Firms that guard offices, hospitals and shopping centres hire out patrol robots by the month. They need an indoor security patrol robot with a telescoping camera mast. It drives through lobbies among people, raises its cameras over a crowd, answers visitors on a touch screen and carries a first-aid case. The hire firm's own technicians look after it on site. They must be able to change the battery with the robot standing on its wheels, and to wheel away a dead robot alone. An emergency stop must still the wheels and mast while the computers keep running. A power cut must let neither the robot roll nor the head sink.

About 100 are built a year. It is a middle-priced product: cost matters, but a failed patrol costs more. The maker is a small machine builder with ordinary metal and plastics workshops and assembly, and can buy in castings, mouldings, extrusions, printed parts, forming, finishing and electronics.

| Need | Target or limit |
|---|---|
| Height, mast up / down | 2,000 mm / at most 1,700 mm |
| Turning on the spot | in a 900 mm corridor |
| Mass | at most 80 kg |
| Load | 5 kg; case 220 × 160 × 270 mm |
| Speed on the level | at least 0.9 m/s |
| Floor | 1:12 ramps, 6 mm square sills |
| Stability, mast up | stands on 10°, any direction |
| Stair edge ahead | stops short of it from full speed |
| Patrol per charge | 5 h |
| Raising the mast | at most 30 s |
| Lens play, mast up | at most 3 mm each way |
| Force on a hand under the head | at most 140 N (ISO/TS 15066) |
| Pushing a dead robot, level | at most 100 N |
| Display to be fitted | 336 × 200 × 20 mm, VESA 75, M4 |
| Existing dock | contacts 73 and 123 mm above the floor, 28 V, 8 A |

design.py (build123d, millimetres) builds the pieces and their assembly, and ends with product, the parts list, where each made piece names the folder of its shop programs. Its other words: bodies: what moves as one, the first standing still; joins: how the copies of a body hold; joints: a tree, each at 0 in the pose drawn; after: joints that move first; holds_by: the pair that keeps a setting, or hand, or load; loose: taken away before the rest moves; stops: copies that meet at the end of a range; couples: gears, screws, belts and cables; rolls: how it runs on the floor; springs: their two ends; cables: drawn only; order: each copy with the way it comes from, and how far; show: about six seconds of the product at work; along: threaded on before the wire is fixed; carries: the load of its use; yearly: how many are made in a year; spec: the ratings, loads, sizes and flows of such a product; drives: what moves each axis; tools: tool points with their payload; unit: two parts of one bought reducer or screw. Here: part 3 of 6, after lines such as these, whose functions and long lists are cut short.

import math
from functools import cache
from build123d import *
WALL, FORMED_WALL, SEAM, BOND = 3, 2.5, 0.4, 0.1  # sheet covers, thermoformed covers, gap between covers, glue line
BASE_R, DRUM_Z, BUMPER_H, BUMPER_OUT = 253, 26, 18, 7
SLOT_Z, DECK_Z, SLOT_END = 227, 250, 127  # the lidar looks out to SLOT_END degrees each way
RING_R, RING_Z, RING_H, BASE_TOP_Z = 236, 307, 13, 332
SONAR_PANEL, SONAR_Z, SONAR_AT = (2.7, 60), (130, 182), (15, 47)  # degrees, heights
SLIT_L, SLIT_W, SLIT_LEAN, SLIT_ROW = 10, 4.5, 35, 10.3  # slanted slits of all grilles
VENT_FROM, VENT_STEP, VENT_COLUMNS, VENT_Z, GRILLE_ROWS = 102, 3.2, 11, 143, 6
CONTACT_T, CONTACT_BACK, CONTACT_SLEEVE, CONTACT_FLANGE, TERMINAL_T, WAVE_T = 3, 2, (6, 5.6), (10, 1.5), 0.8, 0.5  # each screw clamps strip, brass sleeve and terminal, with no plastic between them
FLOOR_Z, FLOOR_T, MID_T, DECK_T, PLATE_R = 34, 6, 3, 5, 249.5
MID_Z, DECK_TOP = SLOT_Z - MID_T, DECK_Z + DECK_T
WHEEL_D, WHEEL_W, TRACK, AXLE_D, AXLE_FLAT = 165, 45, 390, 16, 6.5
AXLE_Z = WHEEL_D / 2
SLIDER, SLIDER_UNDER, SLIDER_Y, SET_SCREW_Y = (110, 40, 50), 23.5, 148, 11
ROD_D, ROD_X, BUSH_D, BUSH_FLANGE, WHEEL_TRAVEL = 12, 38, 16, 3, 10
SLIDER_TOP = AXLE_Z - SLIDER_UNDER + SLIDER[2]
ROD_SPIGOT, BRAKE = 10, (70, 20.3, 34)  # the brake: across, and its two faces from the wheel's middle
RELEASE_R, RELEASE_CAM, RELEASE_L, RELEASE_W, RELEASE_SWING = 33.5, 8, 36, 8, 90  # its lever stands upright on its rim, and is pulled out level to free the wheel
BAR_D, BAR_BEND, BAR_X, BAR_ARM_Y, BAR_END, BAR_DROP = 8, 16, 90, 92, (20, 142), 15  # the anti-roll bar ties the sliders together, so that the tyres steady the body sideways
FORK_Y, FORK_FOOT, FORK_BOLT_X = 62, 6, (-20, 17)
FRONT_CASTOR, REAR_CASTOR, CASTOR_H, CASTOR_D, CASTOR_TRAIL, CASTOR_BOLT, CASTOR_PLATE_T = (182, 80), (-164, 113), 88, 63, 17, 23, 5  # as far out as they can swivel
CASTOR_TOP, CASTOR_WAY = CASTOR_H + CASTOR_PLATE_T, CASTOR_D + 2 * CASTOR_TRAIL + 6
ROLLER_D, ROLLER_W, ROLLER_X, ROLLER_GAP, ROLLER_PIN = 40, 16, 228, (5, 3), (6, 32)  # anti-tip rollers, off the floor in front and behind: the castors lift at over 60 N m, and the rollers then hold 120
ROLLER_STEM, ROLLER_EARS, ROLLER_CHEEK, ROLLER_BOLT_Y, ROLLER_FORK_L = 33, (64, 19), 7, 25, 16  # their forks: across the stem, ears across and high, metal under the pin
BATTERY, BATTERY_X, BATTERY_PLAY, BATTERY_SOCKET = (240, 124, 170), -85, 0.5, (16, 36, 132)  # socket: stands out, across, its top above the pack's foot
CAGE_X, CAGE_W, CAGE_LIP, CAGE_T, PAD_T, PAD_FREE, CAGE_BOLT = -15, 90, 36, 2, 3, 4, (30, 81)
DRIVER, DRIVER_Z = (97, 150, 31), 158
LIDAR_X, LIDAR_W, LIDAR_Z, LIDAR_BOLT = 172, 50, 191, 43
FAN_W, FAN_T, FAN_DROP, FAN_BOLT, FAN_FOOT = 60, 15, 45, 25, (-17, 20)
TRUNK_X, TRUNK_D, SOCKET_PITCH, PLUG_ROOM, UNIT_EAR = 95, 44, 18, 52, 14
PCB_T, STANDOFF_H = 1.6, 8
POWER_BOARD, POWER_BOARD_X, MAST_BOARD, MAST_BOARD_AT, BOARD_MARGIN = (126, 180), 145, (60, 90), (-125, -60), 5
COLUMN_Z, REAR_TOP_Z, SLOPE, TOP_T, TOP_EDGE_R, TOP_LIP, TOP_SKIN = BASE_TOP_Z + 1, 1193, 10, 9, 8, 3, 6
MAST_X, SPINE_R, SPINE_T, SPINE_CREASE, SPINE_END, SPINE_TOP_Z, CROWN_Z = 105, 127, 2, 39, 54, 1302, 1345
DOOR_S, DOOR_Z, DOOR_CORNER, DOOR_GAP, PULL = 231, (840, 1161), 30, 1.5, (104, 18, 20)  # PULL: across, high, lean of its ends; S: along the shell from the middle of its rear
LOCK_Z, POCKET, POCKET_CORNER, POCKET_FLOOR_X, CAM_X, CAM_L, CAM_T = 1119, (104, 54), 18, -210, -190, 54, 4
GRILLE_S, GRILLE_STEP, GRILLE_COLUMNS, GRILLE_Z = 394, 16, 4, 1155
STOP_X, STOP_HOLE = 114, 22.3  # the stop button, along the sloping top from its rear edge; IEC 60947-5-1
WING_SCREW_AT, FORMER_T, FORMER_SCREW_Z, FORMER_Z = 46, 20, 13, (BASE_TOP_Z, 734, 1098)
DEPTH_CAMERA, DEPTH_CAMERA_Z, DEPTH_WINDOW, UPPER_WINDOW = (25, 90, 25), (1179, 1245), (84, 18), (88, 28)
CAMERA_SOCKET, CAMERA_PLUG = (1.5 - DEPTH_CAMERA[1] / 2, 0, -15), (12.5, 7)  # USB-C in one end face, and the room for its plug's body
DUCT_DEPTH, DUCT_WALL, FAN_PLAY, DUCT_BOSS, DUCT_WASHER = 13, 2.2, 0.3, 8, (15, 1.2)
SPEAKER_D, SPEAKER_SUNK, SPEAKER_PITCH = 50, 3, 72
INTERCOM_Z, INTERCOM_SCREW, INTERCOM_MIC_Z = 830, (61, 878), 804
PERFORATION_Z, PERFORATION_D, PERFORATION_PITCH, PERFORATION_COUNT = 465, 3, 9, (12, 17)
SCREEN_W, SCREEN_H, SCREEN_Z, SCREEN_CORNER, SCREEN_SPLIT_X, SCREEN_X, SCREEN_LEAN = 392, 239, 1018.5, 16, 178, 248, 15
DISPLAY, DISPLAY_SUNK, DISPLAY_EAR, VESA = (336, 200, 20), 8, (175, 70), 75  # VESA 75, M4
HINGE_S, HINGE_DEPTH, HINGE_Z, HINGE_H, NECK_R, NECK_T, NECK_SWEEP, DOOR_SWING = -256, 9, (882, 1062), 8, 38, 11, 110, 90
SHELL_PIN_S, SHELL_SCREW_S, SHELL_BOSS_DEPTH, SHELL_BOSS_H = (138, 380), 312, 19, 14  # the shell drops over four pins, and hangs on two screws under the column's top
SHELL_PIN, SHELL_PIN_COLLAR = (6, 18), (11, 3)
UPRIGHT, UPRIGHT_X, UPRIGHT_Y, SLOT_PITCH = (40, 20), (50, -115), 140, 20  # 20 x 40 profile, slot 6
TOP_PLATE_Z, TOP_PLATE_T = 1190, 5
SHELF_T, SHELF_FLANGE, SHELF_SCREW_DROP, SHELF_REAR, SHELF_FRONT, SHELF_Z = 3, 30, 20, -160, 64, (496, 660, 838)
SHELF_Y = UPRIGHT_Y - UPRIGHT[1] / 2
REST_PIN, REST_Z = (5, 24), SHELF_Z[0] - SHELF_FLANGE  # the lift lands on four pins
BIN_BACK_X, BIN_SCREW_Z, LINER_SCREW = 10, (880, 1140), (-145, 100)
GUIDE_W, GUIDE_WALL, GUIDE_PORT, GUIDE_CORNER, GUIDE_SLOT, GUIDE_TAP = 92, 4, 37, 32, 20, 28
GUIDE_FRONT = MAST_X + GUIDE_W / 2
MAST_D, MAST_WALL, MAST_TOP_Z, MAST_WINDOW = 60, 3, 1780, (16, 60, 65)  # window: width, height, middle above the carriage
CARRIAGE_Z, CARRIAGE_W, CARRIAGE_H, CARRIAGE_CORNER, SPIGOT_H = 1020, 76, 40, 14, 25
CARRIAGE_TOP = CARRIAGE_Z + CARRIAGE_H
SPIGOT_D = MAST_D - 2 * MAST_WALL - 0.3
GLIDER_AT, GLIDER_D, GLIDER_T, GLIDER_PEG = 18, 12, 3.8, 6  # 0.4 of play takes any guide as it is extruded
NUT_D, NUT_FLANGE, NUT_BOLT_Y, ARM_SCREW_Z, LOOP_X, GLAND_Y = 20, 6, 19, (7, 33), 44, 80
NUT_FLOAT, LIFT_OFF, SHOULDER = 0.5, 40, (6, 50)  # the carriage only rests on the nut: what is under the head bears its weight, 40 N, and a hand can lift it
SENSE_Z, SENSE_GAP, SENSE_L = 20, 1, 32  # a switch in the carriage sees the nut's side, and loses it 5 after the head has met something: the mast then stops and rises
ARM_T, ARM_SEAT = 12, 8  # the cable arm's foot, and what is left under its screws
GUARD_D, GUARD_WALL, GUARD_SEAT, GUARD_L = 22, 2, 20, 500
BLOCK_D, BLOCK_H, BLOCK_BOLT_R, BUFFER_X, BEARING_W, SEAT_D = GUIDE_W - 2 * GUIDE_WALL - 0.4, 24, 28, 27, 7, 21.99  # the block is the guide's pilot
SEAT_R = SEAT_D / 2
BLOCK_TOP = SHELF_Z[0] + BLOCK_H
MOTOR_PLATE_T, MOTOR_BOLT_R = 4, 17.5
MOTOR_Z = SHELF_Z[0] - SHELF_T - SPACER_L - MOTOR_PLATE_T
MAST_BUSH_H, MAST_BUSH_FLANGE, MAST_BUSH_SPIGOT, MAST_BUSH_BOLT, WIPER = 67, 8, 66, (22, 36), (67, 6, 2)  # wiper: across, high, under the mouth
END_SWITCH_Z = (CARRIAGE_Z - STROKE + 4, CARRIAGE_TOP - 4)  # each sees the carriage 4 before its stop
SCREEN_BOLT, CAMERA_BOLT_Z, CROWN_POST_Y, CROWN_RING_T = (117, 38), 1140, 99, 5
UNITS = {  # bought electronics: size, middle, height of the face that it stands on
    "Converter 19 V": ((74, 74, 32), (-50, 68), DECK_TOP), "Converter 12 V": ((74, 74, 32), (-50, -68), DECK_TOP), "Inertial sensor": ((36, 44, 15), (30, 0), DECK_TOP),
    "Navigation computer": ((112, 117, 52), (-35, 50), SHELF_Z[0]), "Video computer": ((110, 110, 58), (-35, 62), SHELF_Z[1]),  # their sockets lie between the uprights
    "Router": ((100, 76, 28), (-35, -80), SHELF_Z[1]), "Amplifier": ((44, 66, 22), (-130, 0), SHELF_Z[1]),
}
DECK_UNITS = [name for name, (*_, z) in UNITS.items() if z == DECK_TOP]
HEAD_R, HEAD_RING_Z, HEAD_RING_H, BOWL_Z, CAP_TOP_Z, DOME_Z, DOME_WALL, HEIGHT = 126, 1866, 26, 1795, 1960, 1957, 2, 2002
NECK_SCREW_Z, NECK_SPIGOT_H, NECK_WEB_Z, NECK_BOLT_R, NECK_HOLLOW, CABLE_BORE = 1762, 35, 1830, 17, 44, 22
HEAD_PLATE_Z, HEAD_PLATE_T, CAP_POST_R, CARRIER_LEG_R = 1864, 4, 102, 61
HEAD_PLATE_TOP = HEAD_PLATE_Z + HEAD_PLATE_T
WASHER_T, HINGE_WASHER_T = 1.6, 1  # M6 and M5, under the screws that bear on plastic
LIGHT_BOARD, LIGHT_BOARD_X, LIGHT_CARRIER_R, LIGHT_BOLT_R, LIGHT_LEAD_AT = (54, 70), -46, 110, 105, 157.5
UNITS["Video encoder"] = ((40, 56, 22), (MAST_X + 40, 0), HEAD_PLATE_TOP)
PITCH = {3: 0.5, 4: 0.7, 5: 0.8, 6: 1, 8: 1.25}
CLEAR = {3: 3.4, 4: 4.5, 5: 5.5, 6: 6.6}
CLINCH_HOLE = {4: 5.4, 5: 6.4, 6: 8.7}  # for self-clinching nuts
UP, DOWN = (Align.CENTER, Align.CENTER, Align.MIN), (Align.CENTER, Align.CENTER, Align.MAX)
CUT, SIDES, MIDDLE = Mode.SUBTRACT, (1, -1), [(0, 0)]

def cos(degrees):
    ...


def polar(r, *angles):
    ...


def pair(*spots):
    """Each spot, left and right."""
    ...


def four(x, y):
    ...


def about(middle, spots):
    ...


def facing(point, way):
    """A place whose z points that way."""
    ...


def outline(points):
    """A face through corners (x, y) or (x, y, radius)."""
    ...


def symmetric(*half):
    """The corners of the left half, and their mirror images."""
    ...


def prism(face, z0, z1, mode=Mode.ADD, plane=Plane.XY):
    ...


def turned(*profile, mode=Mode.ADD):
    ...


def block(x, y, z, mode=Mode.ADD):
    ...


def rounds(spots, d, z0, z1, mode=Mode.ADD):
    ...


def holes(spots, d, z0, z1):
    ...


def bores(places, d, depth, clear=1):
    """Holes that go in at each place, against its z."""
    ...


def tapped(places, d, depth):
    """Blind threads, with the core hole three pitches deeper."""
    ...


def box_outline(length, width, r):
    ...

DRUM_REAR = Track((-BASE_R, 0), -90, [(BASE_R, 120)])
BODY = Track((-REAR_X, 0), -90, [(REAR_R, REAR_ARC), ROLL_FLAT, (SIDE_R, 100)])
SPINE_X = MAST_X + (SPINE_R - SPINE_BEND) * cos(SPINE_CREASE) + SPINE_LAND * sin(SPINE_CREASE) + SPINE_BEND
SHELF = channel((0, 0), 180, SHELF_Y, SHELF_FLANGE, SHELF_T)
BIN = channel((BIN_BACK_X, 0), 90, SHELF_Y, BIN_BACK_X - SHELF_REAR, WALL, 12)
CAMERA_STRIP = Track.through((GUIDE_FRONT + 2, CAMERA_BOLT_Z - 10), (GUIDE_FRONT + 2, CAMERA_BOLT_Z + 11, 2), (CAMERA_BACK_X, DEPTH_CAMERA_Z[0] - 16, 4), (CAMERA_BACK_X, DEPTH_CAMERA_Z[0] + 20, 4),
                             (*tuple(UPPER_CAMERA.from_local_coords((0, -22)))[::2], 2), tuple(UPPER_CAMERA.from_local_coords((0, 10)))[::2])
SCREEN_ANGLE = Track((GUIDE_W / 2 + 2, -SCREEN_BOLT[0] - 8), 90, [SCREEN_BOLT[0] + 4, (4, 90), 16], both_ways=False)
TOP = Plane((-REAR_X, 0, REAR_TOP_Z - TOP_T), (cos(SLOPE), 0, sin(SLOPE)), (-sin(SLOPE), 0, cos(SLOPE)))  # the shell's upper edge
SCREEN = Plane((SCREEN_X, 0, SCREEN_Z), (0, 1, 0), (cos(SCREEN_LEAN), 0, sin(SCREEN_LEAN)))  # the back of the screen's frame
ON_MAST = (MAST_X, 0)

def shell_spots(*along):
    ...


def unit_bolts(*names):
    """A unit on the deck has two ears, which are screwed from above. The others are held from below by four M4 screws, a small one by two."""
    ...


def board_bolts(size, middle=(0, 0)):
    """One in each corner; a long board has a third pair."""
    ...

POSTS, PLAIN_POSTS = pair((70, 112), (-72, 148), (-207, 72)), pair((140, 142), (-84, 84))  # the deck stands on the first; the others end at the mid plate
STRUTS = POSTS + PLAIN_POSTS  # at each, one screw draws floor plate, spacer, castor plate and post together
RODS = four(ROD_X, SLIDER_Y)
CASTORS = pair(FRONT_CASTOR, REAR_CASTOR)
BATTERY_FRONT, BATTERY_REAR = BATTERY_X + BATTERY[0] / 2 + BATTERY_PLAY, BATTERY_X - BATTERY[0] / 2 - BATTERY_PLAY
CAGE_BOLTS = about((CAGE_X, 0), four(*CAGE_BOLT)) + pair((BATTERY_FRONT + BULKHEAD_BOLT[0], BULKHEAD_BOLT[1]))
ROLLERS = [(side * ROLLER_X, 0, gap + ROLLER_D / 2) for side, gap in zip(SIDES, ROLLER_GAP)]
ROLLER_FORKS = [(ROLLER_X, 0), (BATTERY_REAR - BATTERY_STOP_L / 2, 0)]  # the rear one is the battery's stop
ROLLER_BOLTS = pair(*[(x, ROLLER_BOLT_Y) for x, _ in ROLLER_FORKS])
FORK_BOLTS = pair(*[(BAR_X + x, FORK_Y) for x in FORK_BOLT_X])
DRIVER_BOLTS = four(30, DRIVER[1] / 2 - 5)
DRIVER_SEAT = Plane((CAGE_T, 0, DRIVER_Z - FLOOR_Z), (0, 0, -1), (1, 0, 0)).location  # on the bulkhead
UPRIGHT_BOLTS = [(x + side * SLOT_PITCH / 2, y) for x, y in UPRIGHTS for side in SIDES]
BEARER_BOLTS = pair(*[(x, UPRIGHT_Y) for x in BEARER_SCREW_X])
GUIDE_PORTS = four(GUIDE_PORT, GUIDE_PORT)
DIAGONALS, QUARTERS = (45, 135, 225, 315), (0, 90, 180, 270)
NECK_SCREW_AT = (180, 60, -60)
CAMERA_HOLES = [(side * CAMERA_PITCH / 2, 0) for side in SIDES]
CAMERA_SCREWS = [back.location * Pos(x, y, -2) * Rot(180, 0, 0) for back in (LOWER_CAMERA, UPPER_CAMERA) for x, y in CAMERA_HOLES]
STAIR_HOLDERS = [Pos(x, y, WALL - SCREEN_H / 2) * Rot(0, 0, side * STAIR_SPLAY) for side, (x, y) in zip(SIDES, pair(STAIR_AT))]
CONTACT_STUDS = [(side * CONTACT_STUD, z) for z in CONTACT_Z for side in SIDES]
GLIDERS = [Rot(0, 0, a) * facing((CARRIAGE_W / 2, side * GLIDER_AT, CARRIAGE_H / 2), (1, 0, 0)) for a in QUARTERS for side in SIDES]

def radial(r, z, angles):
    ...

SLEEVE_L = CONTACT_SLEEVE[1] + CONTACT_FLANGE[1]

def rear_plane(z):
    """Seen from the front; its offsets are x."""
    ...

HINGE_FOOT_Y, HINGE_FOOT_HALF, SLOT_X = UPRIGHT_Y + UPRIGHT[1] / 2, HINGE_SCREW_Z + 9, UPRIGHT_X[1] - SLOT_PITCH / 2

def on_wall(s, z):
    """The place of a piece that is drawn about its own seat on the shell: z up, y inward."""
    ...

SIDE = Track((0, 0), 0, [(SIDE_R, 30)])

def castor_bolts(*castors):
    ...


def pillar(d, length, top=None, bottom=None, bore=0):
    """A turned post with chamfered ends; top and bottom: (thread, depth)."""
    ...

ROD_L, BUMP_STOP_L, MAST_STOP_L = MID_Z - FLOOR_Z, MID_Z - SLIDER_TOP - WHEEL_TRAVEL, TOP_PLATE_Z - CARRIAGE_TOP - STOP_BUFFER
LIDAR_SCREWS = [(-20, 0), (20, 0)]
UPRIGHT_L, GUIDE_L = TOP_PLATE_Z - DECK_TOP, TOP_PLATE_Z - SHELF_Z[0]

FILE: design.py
def flange_holes(drop):
    return [facing((x, side * SHELF_Y, -drop), (0, side, 0)) for x in UPRIGHT_X for side in SIDES]


def shelf(front):
    """A channel between the uprights, with its top at z = 0. Its back runs on to front, or is notched for the guide."""
    prism(SHELF.band(inner=SHELF_T), SHELF_REAR, SHELF_FRONT, plane=Plane.YZ)
    if front:
        prism(outline(symmetric((front, 50, 8), (GUIDE_FRONT - 20, 70, 10), (SHELF_FRONT - 2, 100))), -SHELF_T, 0)
    else:
        prism(Pos(MAST_X, 0) * box_outline(GUIDE_W + 4, GUIDE_W + 4, 3), -SHELF_T, 0, CUT)
    bores(flange_holes(SHELF_SCREW_DROP), CLINCH_HOLE[5], SHELF_T)


def loop_way(y):
    """Room for the head's lead and for its arm."""
    prism(outline([(LOOP_X - 16, -20, 8), (LOOP_X - 16, y, 8), (LOOP_X + 30, y), (LOOP_X + 30, -20)]), -SHELF_T, 0, CUT)


MOTOR_WAY = (LOOP_X - 4, -72)  # for the motor's leads


def make_lift_shelf():
    with BuildPart() as plate:
        shelf(GUIDE_FRONT + 6)
        bores(flange_holes(SHELF_FLANGE - 0.1), REST_PIN[0] + 0.2, SHELF_T)
        prism(Pos(LOOP_X - 1, GLAND_Y / 2 + 2) * box_outline(26, GLAND_Y + 28, 6), -SHELF_T, 0, CUT)
        holes([ON_MAST], 19, -SHELF_T, 0)
        holes(about(ON_MAST, polar(BLOCK_BOLT_R, *DIAGONALS)), CLEAR[6], -SHELF_T, 0)
        holes(about(ON_MAST, GUIDE_PORTS), CLEAR[5], -SHELF_T, 0)
        holes(unit_bolts("Navigation computer"), CLEAR[4], -SHELF_T, 0)
        holes(board_bolts(MAST_BOARD, MAST_BOARD_AT), 3, -SHELF_T, 0)
        holes([MOTOR_WAY], CABLE_BORE, -SHELF_T, 0)
    return plate.part


def make_computer_shelf():
    with BuildPart() as plate:
        shelf(0)
        loop_way(GLAND_Y + 14)
        holes(unit_bolts("Video computer", "Router", "Amplifier"), CLEAR[4], -SHELF_T, 0)
    return plate.part


def make_bin_shelf():
    with BuildPart() as plate:
        shelf(0)
        loop_way(20)
        holes([(LOOP_X, GLAND_Y)], 12.3, -SHELF_T, 0)
        holes(pair(LINER_SCREW), 3, -SHELF_T, 0)
    return plate.part


def make_bin_wall():  # comes out through the door, for the screen's screws and the upper end switch
    with BuildPart() as wall:
        prism(BIN.band(), SHELF_Z[2], DOOR_Z[1] - 2)
        bores([facing((SLOT_X, side * SHELF_Y, z), (0, side, 0)) for z in BIN_SCREW_Z for side in SIDES], CLEAR[5], WALL)
    return wall.part


def make_bin_floor():
    half = SHELF_Y - WALL - 1
    with BuildPart() as floor:
        prism(BODY.area(-BODY.end, BODY.end, WALL + 2), 0, WALL)
        prism(outline(symmetric((BIN_BACK_X - WALL - 1, half, 14), (-BASE_R, half))), 0, WALL, Mode.INTERSECT)
        holes(pair(LINER_SCREW), CLEAR[3], 0, WALL)
    return floor.part


STOP_BUTTON = TOP.location * Pos(STOP_X, 0, TOP_T)
CROWN_POSTS = pair((MAST_X, CROWN_POST_Y))
ANTENNAS = pair((-30, 95))


def make_top_plate():
    ear_x, ear_y = shell_spots(-SHELL_SCREW_S)[0]
    edge = UPRIGHT_Y + UPRIGHT[1] / 2 + 1
    with BuildPart() as plate:
        prism(outline(symmetric((GUIDE_FRONT - 0.5, 56, 6), (MAST_X + 12, 109, 8), (UPRIGHT_X[0] + 28, 109, 4), (UPRIGHT_X[0] + 22, edge, 4), (ear_x + 15, edge, 4), (ear_x + 11, ear_y + 10, 6),
                                (ear_x - 11, ear_y + 10, 6), (ear_x - 15, edge, 4), (UPRIGHT_X[1] - 27, edge, 4))), 0, TOP_PLATE_T)
        holes([ON_MAST], MAST_BUSH_SPIGOT + 0.5, 0, TOP_PLATE_T)
        holes([(STOP_BUTTON.position.X + 4, 0)], 36, 0, TOP_PLATE_T)
        holes(UPRIGHT_BOLTS + CROWN_POSTS, CLEAR[6], 0, TOP_PLATE_T)
        holes(about(ON_MAST, GUIDE_PORTS), CLEAR[5], 0, TOP_PLATE_T)
        holes(about(ON_MAST, four(*MAST_BUSH_BOLT)) + BEARER_BOLTS, CLEAR[4], 0, TOP_PLATE_T)
        holes(shell_spots(SHELL_SCREW_S), CLINCH_HOLE[6], 0, TOP_PLATE_T)
    return plate.part


DISPLAY_BACK = SCREEN.offset(DISPLAY_SUNK - DISPLAY[2])
SCREEN_BRACKETS = [DISPLAY_BACK.location * Rot(0, 0, a) for a in (0, 180)]
SCREEN_BOLTS = [facing((GUIDE_W / 2 + 2, side * SCREEN_BOLT[1], -SCREEN_BOLT[0]), (1, 0, 0)) for side in SIDES]


def make_screen_bracket():  # about the display's back, where two of them take its VESA 75 holes
    with BuildPart() as bracket:
        prism(SCREEN_ANGLE.band(inner=2), -SCREEN_BOLT[1] - 8, SCREEN_BOLT[1] + 8, plane=Plane.XZ)
        bores(SCREEN_BOLTS, CLEAR[4], 2)
        holes(pair((VESA / 2, VESA / 2)), CLEAR[4], -2, 0)
    return bracket.part


def make_camera_bracket():
    with BuildPart() as bracket:
        prism(CAMERA_STRIP.band(inner=2), -GUIDE_TAP - 8, GUIDE_TAP + 8, plane=Plane.XZ)
        bores([facing((GUIDE_FRONT + 2, side * GUIDE_TAP, CAMERA_BOLT_Z), (1, 0, 0)) for side in SIDES], CLEAR[4], 2)
        bores(CAMERA_SCREWS, CLEAR[3], 2)
    return bracket.part


def guide_corners():
    """A square tube with a screw port in each corner and a slot down its back."""
    out, wall, corner, slot = GUIDE_W / 2, GUIDE_W / 2 - GUIDE_WALL, GUIDE_CORNER, GUIDE_SLOT / 2
    return symmetric((out, out - 2), (out - 2, out), (2 - out, out), (-out, out - 2), (-out, slot), (-wall, slot), (-wall, corner), (-corner - 2, corner), (-corner, corner + 2), (-corner, wall),
                     (corner, wall), (corner, corner + 2), (corner + 2, corner), (wall, corner))


def make_guide():
    foot = SHELF_Z[0]
    with BuildPart() as guide:
        prism(outline(guide_corners()), 0, GUIDE_L)
        holes(GUIDE_PORTS, 5 - PITCH[5], 0, GUIDE_L)
        holes(GUIDE_PORTS, 5, 0, 15)
        holes(GUIDE_PORTS, 5, GUIDE_L - 15, GUIDE_L)
        bores([facing((GUIDE_W / 2, side * GUIDE_TAP, z - foot), (1, 0, 0)) for z in (*(z + FORMER_T / 2 for z in FORMER_Z[1:]), CAMERA_BOLT_Z) for side in SIDES], 4, GUIDE_WALL)
        bores([Pos(-MAST_X, 0, -foot) * bracket * bolt for bracket in SCREEN_BRACKETS for bolt in SCREEN_BOLTS], 4, GUIDE_WALL + 2)
        bores([facing((0, -GUIDE_W / 2, z - foot), (0, -1, 0)) for z in END_SWITCH_Z], 8, GUIDE_WALL)
    return guide.part


MAST_L, TUBE_SCREW_Z = MAST_TOP_Z - CARRIAGE_TOP, 12


def make_mast_tube():
    with BuildPart() as tube:
        rounds(MIDDLE, MAST_D, 0, MAST_L)
        holes(MIDDLE, MAST_D - 2 * MAST_WALL, 0, MAST_L)
        bores(radial(MAST_D / 2, TUBE_SCREW_Z, DIAGONALS) + radial(MAST_D / 2, NECK_SCREW_Z - CARRIAGE_TOP, NECK_SCREW_AT), CLEAR[4], MAST_WALL + 1)
        with BuildSketch(rear_plane(MAST_WINDOW[2])):  # the head's lead leaves here
            SlotOverall(MAST_WINDOW[1], MAST_WINDOW[0], rotation=90)
        extrude(amount=-MAST_D, mode=CUT)
    return tube.part


def carriage_corners():
    half, near = CARRIAGE_W / 2, CARRIAGE_W / 2 - CARRIAGE_CORNER + 1
    return symmetric((half, near), (near, half), (-near, half), (-half, near))


SPIGOT_TOP, SHOULDER_BORE = CARRIAGE_H + SPIGOT_H, 11.5


def make_carriage():  # the nut floats in it, and two shoulder screws keep the nut from turning
    with BuildPart() as carriage:
        prism(outline(carriage_corners()), 0, CARRIAGE_H)
        turned((0, CARRIAGE_H), (SPIGOT_D / 2, CARRIAGE_H), (SPIGOT_D / 2, SPIGOT_TOP - 1), (SPIGOT_D / 2 - 1, SPIGOT_TOP), (0, SPIGOT_TOP))
        holes(MIDDLE, NUT_D + 2 * NUT_FLOAT, 0, SPIGOT_TOP)
        holes(MIDDLE, GUARD_D + 0.2, SPIGOT_TOP - GUARD_SEAT, SPIGOT_TOP)
        holes(pair((0, NUT_BOLT_Y)), SHOULDER[0] + 2 * NUT_FLOAT, 0, SPIGOT_TOP)
        holes(pair((0, NUT_BOLT_Y)), SHOULDER_BORE, SHOULDER[1] - LIFT_OFF, SPIGOT_TOP)
        tapped(radial(SPIGOT_D / 2, CARRIAGE_H + TUBE_SCREW_Z, DIAGONALS), 4, 9)
        tapped([facing((-CARRIAGE_W / 2, 0, z), (-1, 0, 0)) for z in ARM_SCREW_Z], 4, 10)
        bores([facing((-CARRIAGE_W / 2, 0, SENSE_Z), (-1, 0, 0))], 8, CARRIAGE_W / 2)
        bores(GLIDERS, GLIDER_PEG, 7)
    return carriage.part


def make_screw_guard():  # the lead screw rises inside it; the head's lead is tied to its outside
    with BuildPart() as guard:
        rounds(MIDDLE, GUARD_D, 0, GUARD_L)
        holes(MIDDLE, GUARD_D - 2 * GUARD_WALL, 0, GUARD_L)
    return guard.part


GLIDER = [(GLIDER_PEG / 2 - 0.4, -6), (GLIDER_PEG / 2 + 0.05, -5), (GLIDER_PEG / 2 + 0.05, 0), (GLIDER_D / 2, 0), (GLIDER_D / 2, GLIDER_T - 0.5), (GLIDER_D / 2 - 0.5, GLIDER_T)]


def make_glider():  # the guide keeps its peg in the carriage
    with BuildPart() as glider:
        turned((0, -6), *GLIDER, (0, GLIDER_T))
    return glider.part


def make_cable_arm():  # about the carriage; the head's lead snaps in from the side, and hangs on a cable tie above it
    back = -CARRIAGE_W / 2
    with BuildPart() as arm:
        block((back - ARM_T, back), (-7, 7), (0, CARRIAGE_H))
        block((LOOP_X - MAST_X, back - ARM_T + 1), (-7, 7), (14, 26))
        rounds([(LOOP_X - MAST_X, 0)], 14, 14, 26)
        holes([(LOOP_X - MAST_X, 0)], 7.2, 14, 26)
        block((LOOP_X - MAST_X - 3, LOOP_X - MAST_X + 3), (0, 7), (14, 26), CUT)
        block((back - 6, back), (-7, 7), (SENSE_Z - 7.5, SENSE_Z + 7.5), CUT)  # bridges the lift-off switch, whose lead lies in from the side
        block((back - 17, back), (-2, 7), (SENSE_Z - 7.5, SENSE_Z + 2), CUT)
        bores([facing((back - ARM_T, 0, z), (-1, 0, 0)) for z in ARM_SCREW_Z], CLEAR[4], ARM_T)
        bores([facing((back - ARM_T, 0, z), (-1, 0, 0)) for z in ARM_SCREW_Z], 7.6, ARM_T - ARM_SEAT)
    return arm.part


def make_bearing_block():  # seats of 22 M7 for two 608 bearings
    r = BLOCK_D / 2
    with BuildPart() as housing:
        turned((11.4, 0), (r - 1, 0), (r, 1), (r, BLOCK_H - 1), (r - 1, BLOCK_H), (11.4, BLOCK_H), (SEAT_R, BLOCK_H - 0.4), (SEAT_R, BLOCK_H - BEARING_W),
               (9.5, BLOCK_H - BEARING_W), (9.5, BEARING_W), (SEAT_R, BEARING_W), (SEAT_R, 0.4))
        holes(polar(BLOCK_BOLT_R, *DIAGONALS), 6, 0, BLOCK_H)
        tapped([Pos(x, y, BLOCK_H) for x, y in polar(BUFFER_X, 0, 180)], 4, 12)
    return housing.part


SLEEVE = (12, BLOCK_H - 2 * BEARING_W, 8.2)


def make_bearing_sleeve():  # the lock nut clamps both inner rings through it
    with BuildPart() as sleeve:
        pillar(*SLEEVE[:2], bore=SLEEVE[2])
    return sleeve.part


def make_motor_plate():
    with BuildPart() as plate:
        prism(box_outline(58, 58, 9), 0, MOTOR_PLATE_T)
        holes(MIDDLE, 22.3, 0, MOTOR_PLATE_T)
        holes(polar(MOTOR_BOLT_R, *QUARTERS), CLEAR[4], 0, MOTOR_PLATE_T)
        holes(polar(BLOCK_BOLT_R, *DIAGONALS), CLEAR[6], 0, MOTOR_PLATE_T)
    return plate.part


MAST_BUSH = [(MAST_BUSH_SPIGOT / 2 - 0.5, -TOP_PLATE_T), (MAST_BUSH_SPIGOT / 2, 0.5 - TOP_PLATE_T), (MAST_BUSH_SPIGOT / 2, 0), (47, 0), (47, MAST_BUSH_FLANGE), (37, MAST_BUSH_FLANGE), (37, MAST_BUSH_H - 1), (36, MAST_BUSH_H)]
WIPER_Z = MAST_BUSH_H - WIPER[1] - WIPER[2]
MAST_BUSH_BORE = [(WIPER[0] / 2 - 1.5, MAST_BUSH_H), (WIPER[0] / 2 - 1.5, WIPER_Z), (MAST_D / 2 + 0.25, WIPER_Z), (MAST_D / 2 + 0.25, 1 - TOP_PLATE_T), (MAST_D / 2 + 1.25, -TOP_PLATE_T)]


def make_mast_bush():
    with BuildPart() as bush:
        turned(*MAST_BUSH, *MAST_BUSH_BORE)
        holes(MIDDLE, WIPER[0], WIPER_Z, WIPER_Z + WIPER[1])
        holes(four(*MAST_BUSH_BOLT), CLEAR[4], 0, MAST_BUSH_FLANGE)
    return bush.part


def make_wiper():  # drawn free; the tube squeezes it by a seventh
    with BuildPart() as wiper:
        rounds(MIDDLE, WIPER[0], 0, WIPER[1])
        holes(MIDDLE, MAST_D - 1.2, 0, WIPER[1])
    return wiper.part


def make_head_plate():
    with BuildPart() as plate:
        rounds(MIDDLE, 2 * (HEAD_R - WALL - 0.5), 0, HEAD_PLATE_T)
        holes(MIDDLE, CABLE_BORE, 0, HEAD_PLATE_T)
        holes(polar(100, *(a + side * 22.5 for a in QUARTERS for side in SIDES)), 30, 0, HEAD_PLATE_T)
        holes(polar(NECK_BOLT_R, *DIAGONALS), 4, 0, HEAD_PLATE_T)
        holes(polar(CAP_POST_R, *QUARTERS) + polar(CARRIER_LEG_R, *DIAGONALS) + about((-MAST_X, 0), unit_bolts("Video encoder")), CLEAR[4], 0, HEAD_PLATE_T)
        holes(polar(LIGHT_BOLT_R, *DIAGONALS), CLEAR[4], 0, HEAD_PLATE_T)
        holes(board_bolts(LIGHT_BOARD, (LIGHT_BOARD_X, 0)), 3, 0, HEAD_PLATE_T)
    return plate.part


# ---- The maker's own boards, bare
POWER_PLUGS = {  # the board's x points to the rear: the small plugs lie behind the front cover
    "battery": (34, 78), "main": (47, 74), "wheels": (36, -58), "19 V": (-7, 34), "12 V": (-7, 22), "mast": (-7, -40), "contacts": (-22, 73), "charger": (-22, 53), "stop": (-14, -26), "halt": (-16, -14),
    "cliff 1": (-56, -70), "cliff 2": (-56, 70), "cliff 3": (-56, -56), "cliff 4": (-56, 56), "stair 1": (-56, -42), "stair 2": (-56, 42), "link": (-56, -28), "bumper": (-56, 28), "sonar": (-56, -13), "dock": (-56, 14),
    "pack": (-41, 72), "base fan": (-41, 57), "fan 2": (-41, 45), "lidar": (-41, 33), "fan 1": (-41, 21), "light": (-41, 9),
}
MAST_PLUGS = {"supply": (-10, -38), "motor": (10, -38), "encoder": (23, -18), "bus": (-12, 36), "end 1": (10, 36), "end 2": (16, 24), "lift-off": (-20, 24)}
LIGHT_PLUGS = {"supply": (0, -28), "strip": (-4, 28)}


def board(size):
    prism(box_outline(*size, 3), 0, PCB_T)
    holes(board_bolts(size), 3.2, 0, PCB_T)


def make_power_board():
    with BuildPart() as pcb:
        board(POWER_BOARD)
    return pcb.part


def make_mast_board():
    with BuildPart() as pcb:
        board(MAST_BOARD)
    return pcb.part


def make_light_board():
    with BuildPart() as pcb:
        board(LIGHT_BOARD)
    return pcb.part


# ---- Bought parts
def hexagon(across, z0, z1, mode=Mode.ADD):
    prism(outline(polar(across / 2 / cos(30), *range(0, 360, 60))), z0, z1, mode)

@cache
def screw(name):
    """By its standard's name: the face that bears lies on z = 0, and the shank points down."""
    kind, size = name.split()
    d, length = map(float, size.lstrip("M").split("x"))
    r, key = d / 2, {3: 2, 4: 2.5, 5: 3, 6: 4, 8: 4}.get(d)
    with BuildPart() as part:
        tip = [(0, -length), (0.8 * r, -length), (r, 0.1 * d - length)]
        if kind == "ISO4762":
            head = {3: 2.75, 4: 3.5, 5: 4.25, 6: 5}[d]
            turned(*tip, (r, 0), (head, 0), (head, 0.9 * d), (0.9 * head, d), (0, d))
            hexagon({3: 2.5, 4: 3, 5: 4, 6: 5}[d], 0.45 * d, d, CUT)
        elif kind == "ISO7380":
            head = {3: 2.85, 4: 3.8, 5: 4.75, 6: 5.25}[d]
            turned(*tip, (r, 0), (head, 0), (head, 0.08 * d), (0.8 * head, 0.34 * d), (0.42 * head, 0.55 * d), (0, 0.55 * d))
            hexagon(key, 0.2 * d, d, CUT)
        elif kind == "ISO10642":
            turned(*tip, (r, -0.62 * d), (1.12 * d, 0), (0, 0))
            hexagon(key, -0.44 * d, 0, CUT)
        elif kind == "ISO4026":
            turned(*tip, (r, 0), (0, 0))
            hexagon(r, -0.45 * d, 0, CUT)
        else:
            turned((0, -length), (0.2 * r, -length), (r, 0.8 * d - length), (r, 0), (0.94 * d, 0), (0.94 * d, 0.48 * d), (0.64 * d, 0.83 * d), (0, 0.83 * d))
            block((-0.5 * d, 0.5 * d), (-0.12 * d, 0.12 * d), (0.4 * d, d), CUT)
            block((-0.12 * d, 0.12 * d), (-0.5 * d, 0.5 * d), (0.4 * d, d), CUT)
    return part.part


def nut(d, across, height):
    with BuildPart() as part:
        hexagon(across, 0, height)
        holes(MIDDLE, d, 0, height)
    return part.part


def stack(*steps, bore=0):
    """A round part, from (diameter, from z, to z)."""
    with BuildPart() as part:
        for d, z0, z1 in steps:
            rounds(MIDDLE, d, z0, z1)
        if bore:
            holes(MIDDLE, bore, min(s[1] for s in steps), max(s[2] for s in steps))
    return part.part


def dowel(d, length):
    return stack((d - 1, 0, 0.5), (d, 0.5, length - 0.5), (d - 1, length - 0.5, length))


def lock_nut(d, across, body, height):
    with BuildPart() as part:
        hexagon(across, 0, body)
        turned((0, 0), (0.46 * across, 0), (0.585 * across, d / 8), (0.585 * across, body), (0, body), mode=Mode.INTERSECT)
        rounds(MIDDLE, 0.92 * across, body, height)
        holes(MIDDLE, d, 0, height)
    return part.part


def make_standoff():
    with BuildPart() as part:
        hexagon(5, 0, STANDOFF_H)
        rounds(MIDDLE, 3, -5, 0)
        holes(MIDDLE, 3, 2, STANDOFF_H)
    return part.part


def make_shoulder_screw():  # ISO 7379; its shoulder stands on z = 0
    d, length = SHOULDER
    with BuildPart() as part:
        turned((0, -9.5), (2, -9.5), (2.5, -9), (2.5, 0), (d / 2, 0), (d / 2, length), (5, length), (5, length + 4.5), (0, length + 4.5))
        hexagon(3, length + 2, length + 4.5, CUT)
    return part.part


def make_shell_pin():  # its collar clamps the base's top to a post
    (d, length), (across, collar) = SHELL_PIN, SHELL_PIN_COLLAR
    with BuildPart() as pin:
        turned((0, -16), (2.4, -16), (3, -15.4), (3, 0), (0, 0))
        hexagon(across, 0, collar)
        turned((0, collar), (d / 2, collar), (d / 2, collar + length - 5), (1, collar + length), (0, collar + length))
    return pin.part


def make_slot_nut():  # the profile's face is z = 0, and the slot runs along y; its spring ball keeps it where it is set, and is left out
    with BuildPart() as part:
        prism(outline([(-2.9, -0.5), (2.9, -0.5), (2.9, -1.8), (5, -1.8), (5, -3.4), (3.4, -5), (-3.4, -5), (-5, -3.4), (-5, -1.8), (-2.9, -1.8)]), -5, 5, plane=Plane.XZ)
        holes(MIDDLE, 5, -5, 0)
    return part.part


def make_hub_stator():  # the axle, with its flat, points to -z
    inboard = TRACK / 2 - SLIDER_Y + SLIDER[1] / 2 + 2
    with BuildPart() as stator:
        rounds(MIDDLE, 112, -13, 13)
        with PolarLocations(47, 27):
            Box(20, 4, 26, mode=CUT)
        rounds(MIDDLE, 20, -15, 15)
        rounds(MIDDLE, AXLE_D - 0.02, -inboard, BRAKE[2])
        block((-9, 9), (-9, -AXLE_FLAT), (-inboard, -WHEEL_W / 2 - 7), CUT)
        holes(MIDDLE, 8, -inboard, 0)
    return stator.part


def make_hub_rotor():
    half, bore, inner = WHEEL_W / 2, AXLE_D / 2 + 0.03, BRAKE[1] - 0.05
    with BuildPart() as rotor:
        turned((bore, -half), (22, -half), (26, 3 - half), (60, 3 - half), (60, 1 - half), (66, 1 - half), (66, half - 1), (60, half - 1), (60, half - 3), (26, half - 3), (25, inner),
               (bore, inner), (bore, 15.05), (56.6, 15.05), (56.6, -15.05), (bore, -15.05))
    return rotor.part


RELEASE_PIVOT = Plane((0, -RELEASE_R, BRAKE[2] + RELEASE_CAM / 2 + 0.05), (0, -1, 0), (1, 0, 0)).location  # on the hub: x up, z along the pivot


def make_wheel_brake():  # stands still on the axle's outer end, with two ears for its lever
    with BuildPart() as brake:
        rounds(MIDDLE, *BRAKE)
        holes(MIDDLE, AXLE_D - 0.02, *BRAKE[1:])
        for side in SIDES:
            prism(outline([(-7, -12), (0, -12), (4, -4), (4, 4, 3), (-7, 4, 3)]).mirror(Plane.XZ), *sorted((side * (RELEASE_W / 2 + 0.1), side * (RELEASE_W / 2 + 4))), plane=Plane(RELEASE_PIVOT))
        prism(Face(Wire.make_circle(2)), -RELEASE_W / 2 - 1, RELEASE_W / 2 + 1, plane=Plane(RELEASE_PIVOT))
    return brake.part


def make_release_lever():
    with BuildPart() as lever:
        rounds(MIDDLE, RELEASE_CAM, -RELEASE_W / 2, RELEASE_W / 2)
        prism(Pos(RELEASE_L / 2, 0) * box_outline(RELEASE_L, 5, 2), -RELEASE_W / 2, RELEASE_W / 2)
        holes(MIDDLE, 4.1, -RELEASE_W / 2, RELEASE_W / 2)
    return lever.part


def make_tyre():
    with BuildPart() as tyre:
        turned((66, -WHEEL_W / 2), (WHEEL_D / 2, -WHEEL_W / 2, 9), (WHEEL_D / 2, WHEEL_W / 2, 9), (66, WHEEL_W / 2))
    return tyre.part


def make_castor_top():  # stands on the floor's z = 0
    with BuildPart() as top:
        prism(box_outline(60, 60, 6), CASTOR_H - 2.5, CASTOR_H)
        rounds(MIDDLE, 38, CASTOR_H - 7, CASTOR_H - 2)
        rounds(MIDDLE, 10, CASTOR_H - 16, CASTOR_H - 2)
        rounds(MIDDLE, 18, CASTOR_H - 17, CASTOR_H - 14.1)
        holes(four(CASTOR_BOLT, CASTOR_BOLT), CLEAR[5], CASTOR_H - 3, CASTOR_H)
    return top.part


def make_castor_fork():
    with BuildPart() as fork:
        rounds(MIDDLE, 44, CASTOR_H - 14, CASTOR_H - 7)
        for side in SIDES:
            prism(outline([(14, CASTOR_H - 13), (-15, CASTOR_H - 13), (-CASTOR_TRAIL - 11, CASTOR_D / 2 - 8, 6), (8 - CASTOR_TRAIL, CASTOR_D / 2 - 8, 6)]), side * 14 - 1.25, side * 14 + 1.25, plane=Plane.XZ)
        with Locations((-CASTOR_TRAIL, 0, CASTOR_D / 2)):
            Cylinder(3, 34, rotation=(90, 0, 0))
        holes(MIDDLE, 10.1, CASTOR_H - 14, CASTOR_H)
    return fork.part


def make_castor_wheel():
    with BuildPart() as wheel:
        turned((3.05, -12.6), (8, -12.6), (9, -8), (23, -8), (23, -12.5), (CASTOR_D / 2, -12.5, 6), (CASTOR_D / 2, 12.5, 6), (23, 12.5), (23, 8), (9, 8), (8, 12.6), (3.05, 12.6))
    return wheel.part


def make_roller():
    half = ROLLER_W / 2
    with BuildPart() as roller:
        turned((3.05, -half), (7, -half), (8, 1 - half), (ROLLER_D / 2, 1 - half, 3), (ROLLER_D / 2, half - 1, 3), (8, half - 1), (7, half), (3.05, half))
    return roller.part


def make_battery():
    with BuildPart() as battery:
        prism(box_outline(*BATTERY[:2], 8), 0, BATTERY[2])
        out, across, top = BATTERY_SOCKET
        block((-BATTERY[0] / 2 - out, 1 - BATTERY[0] / 2), (-across / 2, across / 2), (top - 16, top))
    return battery.part


def make_wheel_driver():
    length, width, height = DRIVER
    with BuildPart() as driver:
        block((-length / 2, length / 2), (-width / 2, width / 2), (0, 3))
        block((-length / 2, length / 2), (12 - width / 2, width / 2 - 12), (0, height - 6))
        with GridLocations(10, 1, 9, 1), Locations((0, 0, height - 7)):
            Box(2, width - 24, 7, align=UP)
        holes(DRIVER_BOLTS, CLEAR[4], 0, 3)
    return driver.part


def unit(name):
    """A cased unit with cooling ribs, a row of sockets on each side, and its ears or its threads below."""
    (length, width, height), middle, _ = UNITS[name]
    with BuildPart() as case:
        prism(box_outline(length, width, 5), 0, height - 3)
        with GridLocations(8, 1, int(length / 8) - 1, 1), Locations((0, 0, height - 4)):
            Box(3, width - 10, 4, align=UP)
        for side in SIDES:
            with Locations((0, side * width / 2, height / 2)), GridLocations(SOCKET_PITCH, 1, int(length / 22), 1):
                Box(13, 6, 6, mode=CUT)
        if name in DECK_UNITS:
            prism(box_outline(length + 2 * UNIT_EAR, 20, 4), 0, 3)
        holes(about((-middle[0], -middle[1]), unit_bolts(name)), CLEAR[4] if name in DECK_UNITS else 4, 0, 8)
    return case.part


ENCODER_SOCKETS = [(0, 0), *four(11, 19), (12, 0)]


def make_video_encoder():
    (length, width, height), middle, _ = UNITS["Video encoder"]
    with BuildPart() as case:
        prism(box_outline(length, width, 5), 0, height)
        holes(ENCODER_SOCKETS, 8, height - 3, height)
        holes(about((-middle[0], -middle[1]), unit_bolts("Video encoder")), 4, 0, 8)
    return case.part


def make_lidar():  # its foot is z = 0, and it scans at z = -47
    with BuildPart() as lidar:
        prism(box_outline(LIDAR_W, LIDAR_W, 4), -35, 0)
        turned((0, -34), (23, -34), (20, -60), (20, -70, 4), (0, -70))
        holes(LIDAR_SCREWS, 3, -6, 0)
    return lidar.part


def make_fan():
    with BuildPart() as fan:
        prism(box_outline(FAN_W, FAN_W, 4), 0, FAN_T)
        holes(MIDDLE, FAN_W - 3, 0, FAN_T)
        rounds(MIDDLE, 26, 0, FAN_T - 1)
        with PolarLocations(20, 7), Locations(Location((0, 0, FAN_T / 2), (40, 0, 0))):
            Box(18, 13, 1)
        holes(four(FAN_BOLT, FAN_BOLT), 4.3, 0, FAN_T)
    return fan.part


def make_bumper():
    with BuildPart() as bumper:
        r = BASE_R + BOND
        revolve(Rot(0, 0, -90) * (Plane.XZ * outline([(r, DRUM_Z), (r + BUMPER_OUT, DRUM_Z, 3), (r + BUMPER_OUT, DRUM_Z + BUMPER_H, 5), (r, DRUM_Z + BUMPER_H)])), Axis.Z, 180)
    return bumper.part


def make_light_strip():
    with BuildPart() as strip:
        turned((RING_R - 10.05, RING_Z + 2), (RING_R - 8, RING_Z + 2), (RING_R - 8.5, RING_Z + 11), (RING_R - 10.5, RING_Z + 11))
    return strip.part


def make_head_strip():
    middle = HEAD_RING_Z + HEAD_RING_H / 2
    with BuildPart() as strip:
        rounds(MIDDLE, 2 * LIGHT_CARRIER_R + 4, middle - 5, middle + 5)
        holes(MIDDLE, 2 * (LIGHT_CARRIER_R + BOND), middle - 5, middle + 5)
    return strip.part


TERMINAL_MOUTH = (0, -17, 2.7)


def make_ring_terminal():
    _, y, z = TERMINAL_MOUTH
    with BuildPart() as terminal:
        rounds(MIDDLE, 8, 0, TERMINAL_T)
        block((-2, 2), (y + 7, 0), (0, TERMINAL_T))
        with Locations(facing(TERMINAL_MOUTH, (0, 1, 0))):
            Cylinder(z - 0.1, 9, align=UP)
        holes(MIDDLE, 3.2, 0, TERMINAL_T)
    return terminal.part


def make_dock_sensor():
    with BuildPart() as sensor:
        prism(box_outline(40, 16, 3), -8, 0)
    return sensor.part


def make_depth_camera():  # looks along z from z = 0
    depth, width, height = DEPTH_CAMERA
    with BuildPart() as camera:
        prism(box_outline(width, height, 10), -depth, 0)
        holes([(x, 0) for x in (-30, -12, 14, 30)], 11, -1.5, 0)
        holes(CAMERA_HOLES, 3, -depth, 4 - depth)
        prism(Pos(0, CAMERA_SOCKET[2]) * box_outline(*CAMERA_PLUG[::-1], 3), -width / 2, CAMERA_SOCKET[0], CUT, Plane.YZ)
    return camera.part


INTERCOM_SPOTS = [(side * INTERCOM_SCREW[0], INTERCOM_SCREW[1] - INTERCOM_Z) for side in SIDES]


def make_intercom():
    with BuildPart() as intercom:
        prism(outline([(-68, 58, 5), (68, 58, 5), (68, 38, 5), (22, 24, 5), (22, -38, 5), (-22, -38, 5), (-22, 24, 5), (-68, 38, 5)]), -16, 0)
        rounds(MIDDLE, 21, 0, SPINE_T)
        holes(MIDDLE, 11, SPINE_T - 1, SPINE_T)
        rounds([(0, INTERCOM_MIC_Z - INTERCOM_Z)], 13, 0, SPINE_T + 0.5)
        holes(INTERCOM_SPOTS, 4, -9, 0)
    return intercom.part


def make_display():  # about the back of the screen's frame
    with BuildPart() as display:
        prism(box_outline(*DISPLAY[:2], 5), DISPLAY_SUNK - DISPLAY[2], DISPLAY_SUNK)
        for x, y in pair((0, DISPLAY_EAR[1])):
            prism(Pos(x, y) * box_outline(2 * DISPLAY_EAR[0] + 12, 16, 3), -2, 0)
        holes(four(*DISPLAY_EAR), CLEAR[3], -2, 0)
        holes(four(VESA / 2, VESA / 2), 4, DISPLAY_SUNK - DISPLAY[2], DISPLAY_SUNK - DISPLAY[2] + 8)
    return display.part


def make_lock_body():  # the pocket's floor is z = 0
    with BuildPart() as body:
        rounds(MIDDLE, 19, -18, 0)
        block((-8, 8), (-10, 10), (-18, 0), Mode.INTERSECT)
        rounds(MIDDLE, 28, 0, 3)
        holes(MIDDLE, 12.1, -18, 3)
    return body.part


def make_lock_knob():
    cam = POCKET_FLOOR_X - CAM_X
    with BuildPart() as knob:
        turned((0, cam), (7.5, cam), (7.5, -18.1), (6, -18.1), (6, 3.1), (19, 3.1), (18, 17, 3), (11, 17), (10, 15.5), (0, 15.5))
        block((-4, 4), (-4, 4), (cam - CAM_T + 0.1, cam))
        holes(MIDDLE, 4, cam - CAM_T, cam + 7)
    return knob.part


def make_stop_button():
    with BuildPart() as button:
        turned((0, -38), (11, -38), (11, 0), (15, 0), (15, 7), (10, 8), (10, 15), (20, 16), (20, 24, 4), (8, 27), (0, 27))
    return button.part


def make_speaker():
    with BuildPart() as speaker:
        turned((0, -5), (8, -5), (21, -1), (21, 0), (SPEAKER_D / 2, 0), (SPEAKER_D / 2, -3), (14, -10), (14, -17), (0, -17))
    return speaker.part


def make_head_camera():
    with BuildPart() as camera:
        turned((0, -24), (7, -24), (7, -3), (10, -3), (10, 0.5), (7, 0.5), (4, 1.6), (0, 2))
    return camera.part


SCREW_END_Z, COUPLING_Z = SHELF_Z[0] - 23, MOTOR_Z + MOTOR_PLATE_T + 3
COUPLING_SCREW_Z = (6, 21)


def make_lead_screw():
    with BuildPart() as spindle:
        turned((0, SCREW_END_Z), (2.5, SCREW_END_Z), (3, SCREW_END_Z + 0.5), (3, SHELF_Z[0] - 11), (4, SHELF_Z[0] - 11), (4, BLOCK_TOP), (6, BLOCK_TOP), (6, CARRIAGE_TOP - 1), (5, CARRIAGE_TOP), (0, CARRIAGE_TOP))
        block((2.5, 4), (-4, 4), (SCREW_END_Z, SCREW_END_Z + 11), CUT)
    return spindle.part


def make_lead_nut():
    with BuildPart() as part:
        rounds(MIDDLE, 48, -NUT_FLANGE, 0)
        block((-14, 14), (-24, 24), (-NUT_FLANGE, 0), Mode.INTERSECT)
        rounds(MIDDLE, NUT_D, 0, 24)
        holes(MIDDLE, 12.05, -NUT_FLANGE, 24)
        holes(pair((0, NUT_BOLT_Y)), 5, -NUT_FLANGE, 0)
    return part.part


def make_coupling():
    with BuildPart() as coupling:
        turned((4, 0), (10, 0), (10, 11), (8, 11), (8, 15), (10, 15), (10, 26), (3, 26), (3, 14), (4, 14))
        for z in COUPLING_SCREW_Z:
            bores(radial(10, z, [0]), 4, 9)
    return coupling.part


def make_gearmotor():  # its face is z = 0
    with BuildPart() as motor:
        turned((4.05, 2), (11, 2), (11, 0), (21, 0), (21, -38), (20, -38), (20, -94), (17, -94), (17, -110), (0, -110), (0, -12), (5.5, -12), (5.5, -8), (4.05, -8))
        holes(polar(MOTOR_BOLT_R, *QUARTERS), 4, -8, 0)
    return motor.part


def make_gearmotor_shaft():
    with BuildPart() as shaft:
        turned((0, -11.95), (5.4, -11.95), (5.4, -8.05), (4, -8.05), (4, 19.5), (3.5, 20), (0, 20))
        block((3.5, 5), (-5, 5), (6, 20), CUT)
    return shaft.part


def cable_bush(hole, length):
    return stack((hole + 4, 0, 1.5), (hole + 0.1, -length, 0), bore=hole - 4)


def make_gland():
    with BuildPart() as gland:
        hexagon(15, 0, 3.5)
        turned((0, -8), (6, -8), (6, 5.5), (8.4, 5.5), (8.4, 17), (6, 22), (0, 22))
        holes(MIDDLE, 7.2, -8, 22)
    return gland.part


# ---- Where the copies stand
def up(spots, z):
    return [Pos(x, y, z) for x, y in spots]


def down(spots, z):
    return [Pos(x, y, z) * Rot(180, 0, 0) for x, y in spots]


def level(z):
    return up(MIDDLE, z)


def on(place, places):
    return [place * p for p in places]


def ahead(x, y, z, way=1):
    """Looks forward or back, with its x across the robot."""
    return Plane((x, y, z), (0, 1, 0), (way, 0, 0)).location


HERE, MAST, HALF_TURNS = level(0), Pos(MAST_X, 0, 0), [Rot(0, 0, 0), Rot(0, 0, 180)]
FLOOR_UNDER, SHELF_UNDER = FLOOR_Z - FLOOR_T, [z - SHELF_T for z in SHELF_Z]
HUBS = [turn * Pos(0, TRACK / 2, AXLE_Z) * Rot(-90, 0, 0) for turn in HALF_TURNS]
CARRIAGE = MAST * Pos(0, 0, CARRIAGE_Z)
LOCK, HINGES = ahead(POCKET_FLOOR_X, 0, LOCK_Z, -1), [Pos(0, 0, z) for z in HINGE_Z]
SONARS = [Rot(0, 0, side * a) * Pos(0, 0, sum(SONAR_Z) / 2) for side in SIDES for a in SONAR_AT]
GRILLES = [on_wall(side * (GRILLE_S + (GRILLE_COLUMNS - 1) * GRILLE_STEP / 2), GRILLE_Z + (GRILLE_ROWS - 1) * SLIT_ROW / 2) for side in SIDES]
EXHAUST_FANS, SPEAKERS = [p * SIDE.seat(0, 0, DUCT_DEPTH + FAN_T) for p in GRILLES], [ahead(SPINE_X - SPINE_T, 0, PERFORATION_Z + side * SPEAKER_PITCH / 2) for side in SIDES]
SHELF_HOLES = [Pos(0, 0, z) * hole for z in SHELF_Z for hole in flange_holes(SHELF_SCREW_DROP)]
BULKHEAD_AT, STAIR_SEATS = Pos(BATTERY_FRONT, 0, FLOOR_Z), on(Pos(0, 0, SCREEN_Z), STAIR_HOLDERS)
DRIVER_AT, POWER_BOARD_AT, LIGHT_BOARD_AT = BULKHEAD_AT * DRIVER_SEAT, Pos(POWER_BOARD_X, 0, CASTOR_TOP + STANDOFF_H) * Rot(0, 0, 180), (MAST_X + LIGHT_BOARD_X, 0)
BOARD_BOLTS = [(board_bolts(POWER_BOARD, (POWER_BOARD_X, 0)), CASTOR_TOP), (board_bolts(MAST_BOARD, MAST_BOARD_AT), SHELF_Z[0]), (board_bolts(LIGHT_BOARD, LIGHT_BOARD_AT), HEAD_PLATE_TOP)]
SLEEVES, WIRED = [DRUM_REAR.seat(s, z, CONTACT_BACK) * Rot(180, 0, 0) for s, z in CONTACT_STUDS], (2, 1)  # one stud of each strip has a lead
WAVE_SEATS = [p * Pos(0, 0, SLEEVE_L + TERMINAL_T * (k in WIRED)) for k, p in enumerate(SLEEVES)]
BEARINGS = [MAST * Pos(0, 0, z) for z in (SHELF_Z[0], BLOCK_TOP - BEARING_W)]


def flipped(z):
    """A piece that serves both sides is turned over about the line along x at this height."""
    return [Pos(0, 0, 0), Pos(0, 0, 2 * z) * Rot(180, 0, 0)]


PLACES = {
    "Floor plate": level(FLOOR_UNDER), "Mid plate": level(MID_Z), "Deck": level(DECK_Z),
    "Castor plate": level(CASTOR_H), "Rear castor plate": on(Pos(0, 0, CASTOR_H), flipped(CASTOR_PLATE_T / 2)),
    "Castor spacer": up(STRUTS, FLOOR_Z), "Post": up(STRUTS, CASTOR_TOP), "Strut screw": down(STRUTS, FLOOR_UNDER),
    "Castor top": up(CASTORS, 0), "Castor fork": up(CASTORS, 0),
    "Castor wheel": [Pos(x - CASTOR_TRAIL, y, CASTOR_D / 2) * Rot(90, 0, 0) for x, y in CASTORS],
    "Castor screw": down(castor_bolts(*CASTORS), CASTOR_H - 2.5),
    "Guide rod": up(RODS, FLOOR_Z), "Rod washer": down(RODS, FLOOR_UNDER), "Floor screw": down(RODS, FLOOR_UNDER - WASHER_T),
    "Droop buffer": up(RODS, FLOOR_Z), "Slider bush": up(RODS, SLIDER_TOP), "Wheel spring": up(RODS, SLIDER_TOP + BUSH_FLANGE),
    "Slider": [turn * Pos(0, SLIDER_Y, AXLE_Z) for turn in HALF_TURNS], "Axle screw": up([(0, side * (SLIDER_Y + y)) for side in SIDES for y in (SET_SCREW_Y, -SET_SCREW_Y)], AXLE_Z + AXLE_FLAT + 16),
    "Hub motor stator": HUBS, "Hub motor rotor": HUBS, "Wheel brake": HUBS, "Tyre": HUBS, "Release lever": [hub * RELEASE_PIVOT for hub in HUBS],
    "Roll bar": level(AXLE_Z - BAR_DROP), "Bar fork": up(pair((BAR_X, FORK_Y)), FLOOR_Z), "Fork screw": up(FORK_BOLTS, FLOOR_Z + FORK_FOOT),
    "Bump stop": up(pair((0, SLIDER_Y)), MID_Z - BUMP_STOP_L), "Mid plate screw": up(pair((0, SLIDER_Y)) + RODS + PLAIN_POSTS, SLOT_Z),
    "Battery": up([(BATTERY_X, 0)], FLOOR_Z), "Battery pad": on(Pos(CAGE_X, 0, FLOOR_Z + BATTERY[2] + PAD_T - PAD_FREE), HALF_TURNS), "Battery cage": on(Pos(CAGE_X, 0, FLOOR_Z), HALF_TURNS),
    "Bulkhead": [BULKHEAD_AT], "Cage screw": up(CAGE_BOLTS, FLOOR_Z + CAGE_T),
    "Roller fork": up(ROLLER_FORKS[:1], FLOOR_Z), "Battery stop": up(ROLLER_FORKS[1:], FLOOR_Z), "Roller screw": up(ROLLER_BOLTS, FLOOR_Z + ROLLER_EARS[1]),
    "Roller": [facing(axle, (0, 1, 0)) for axle in ROLLERS], "Roller pin": [facing(axle, (0, 1, 0)) * Pos(0, 0, -ROLLER_PIN[1] / 2) for axle in ROLLERS],
    "Wheel driver": [DRIVER_AT], "Driver screw": on(DRIVER_AT, up(DRIVER_BOLTS, 3)), "Driver nut": on(DRIVER_AT, down(DRIVER_BOLTS, -CAGE_T)),
    "Standoff": [p for spots, z in BOARD_BOLTS for p in up(spots, z)], "Board screw": [p for spots, z in BOARD_BOLTS for p in up(spots, z + STANDOFF_H + PCB_T)],
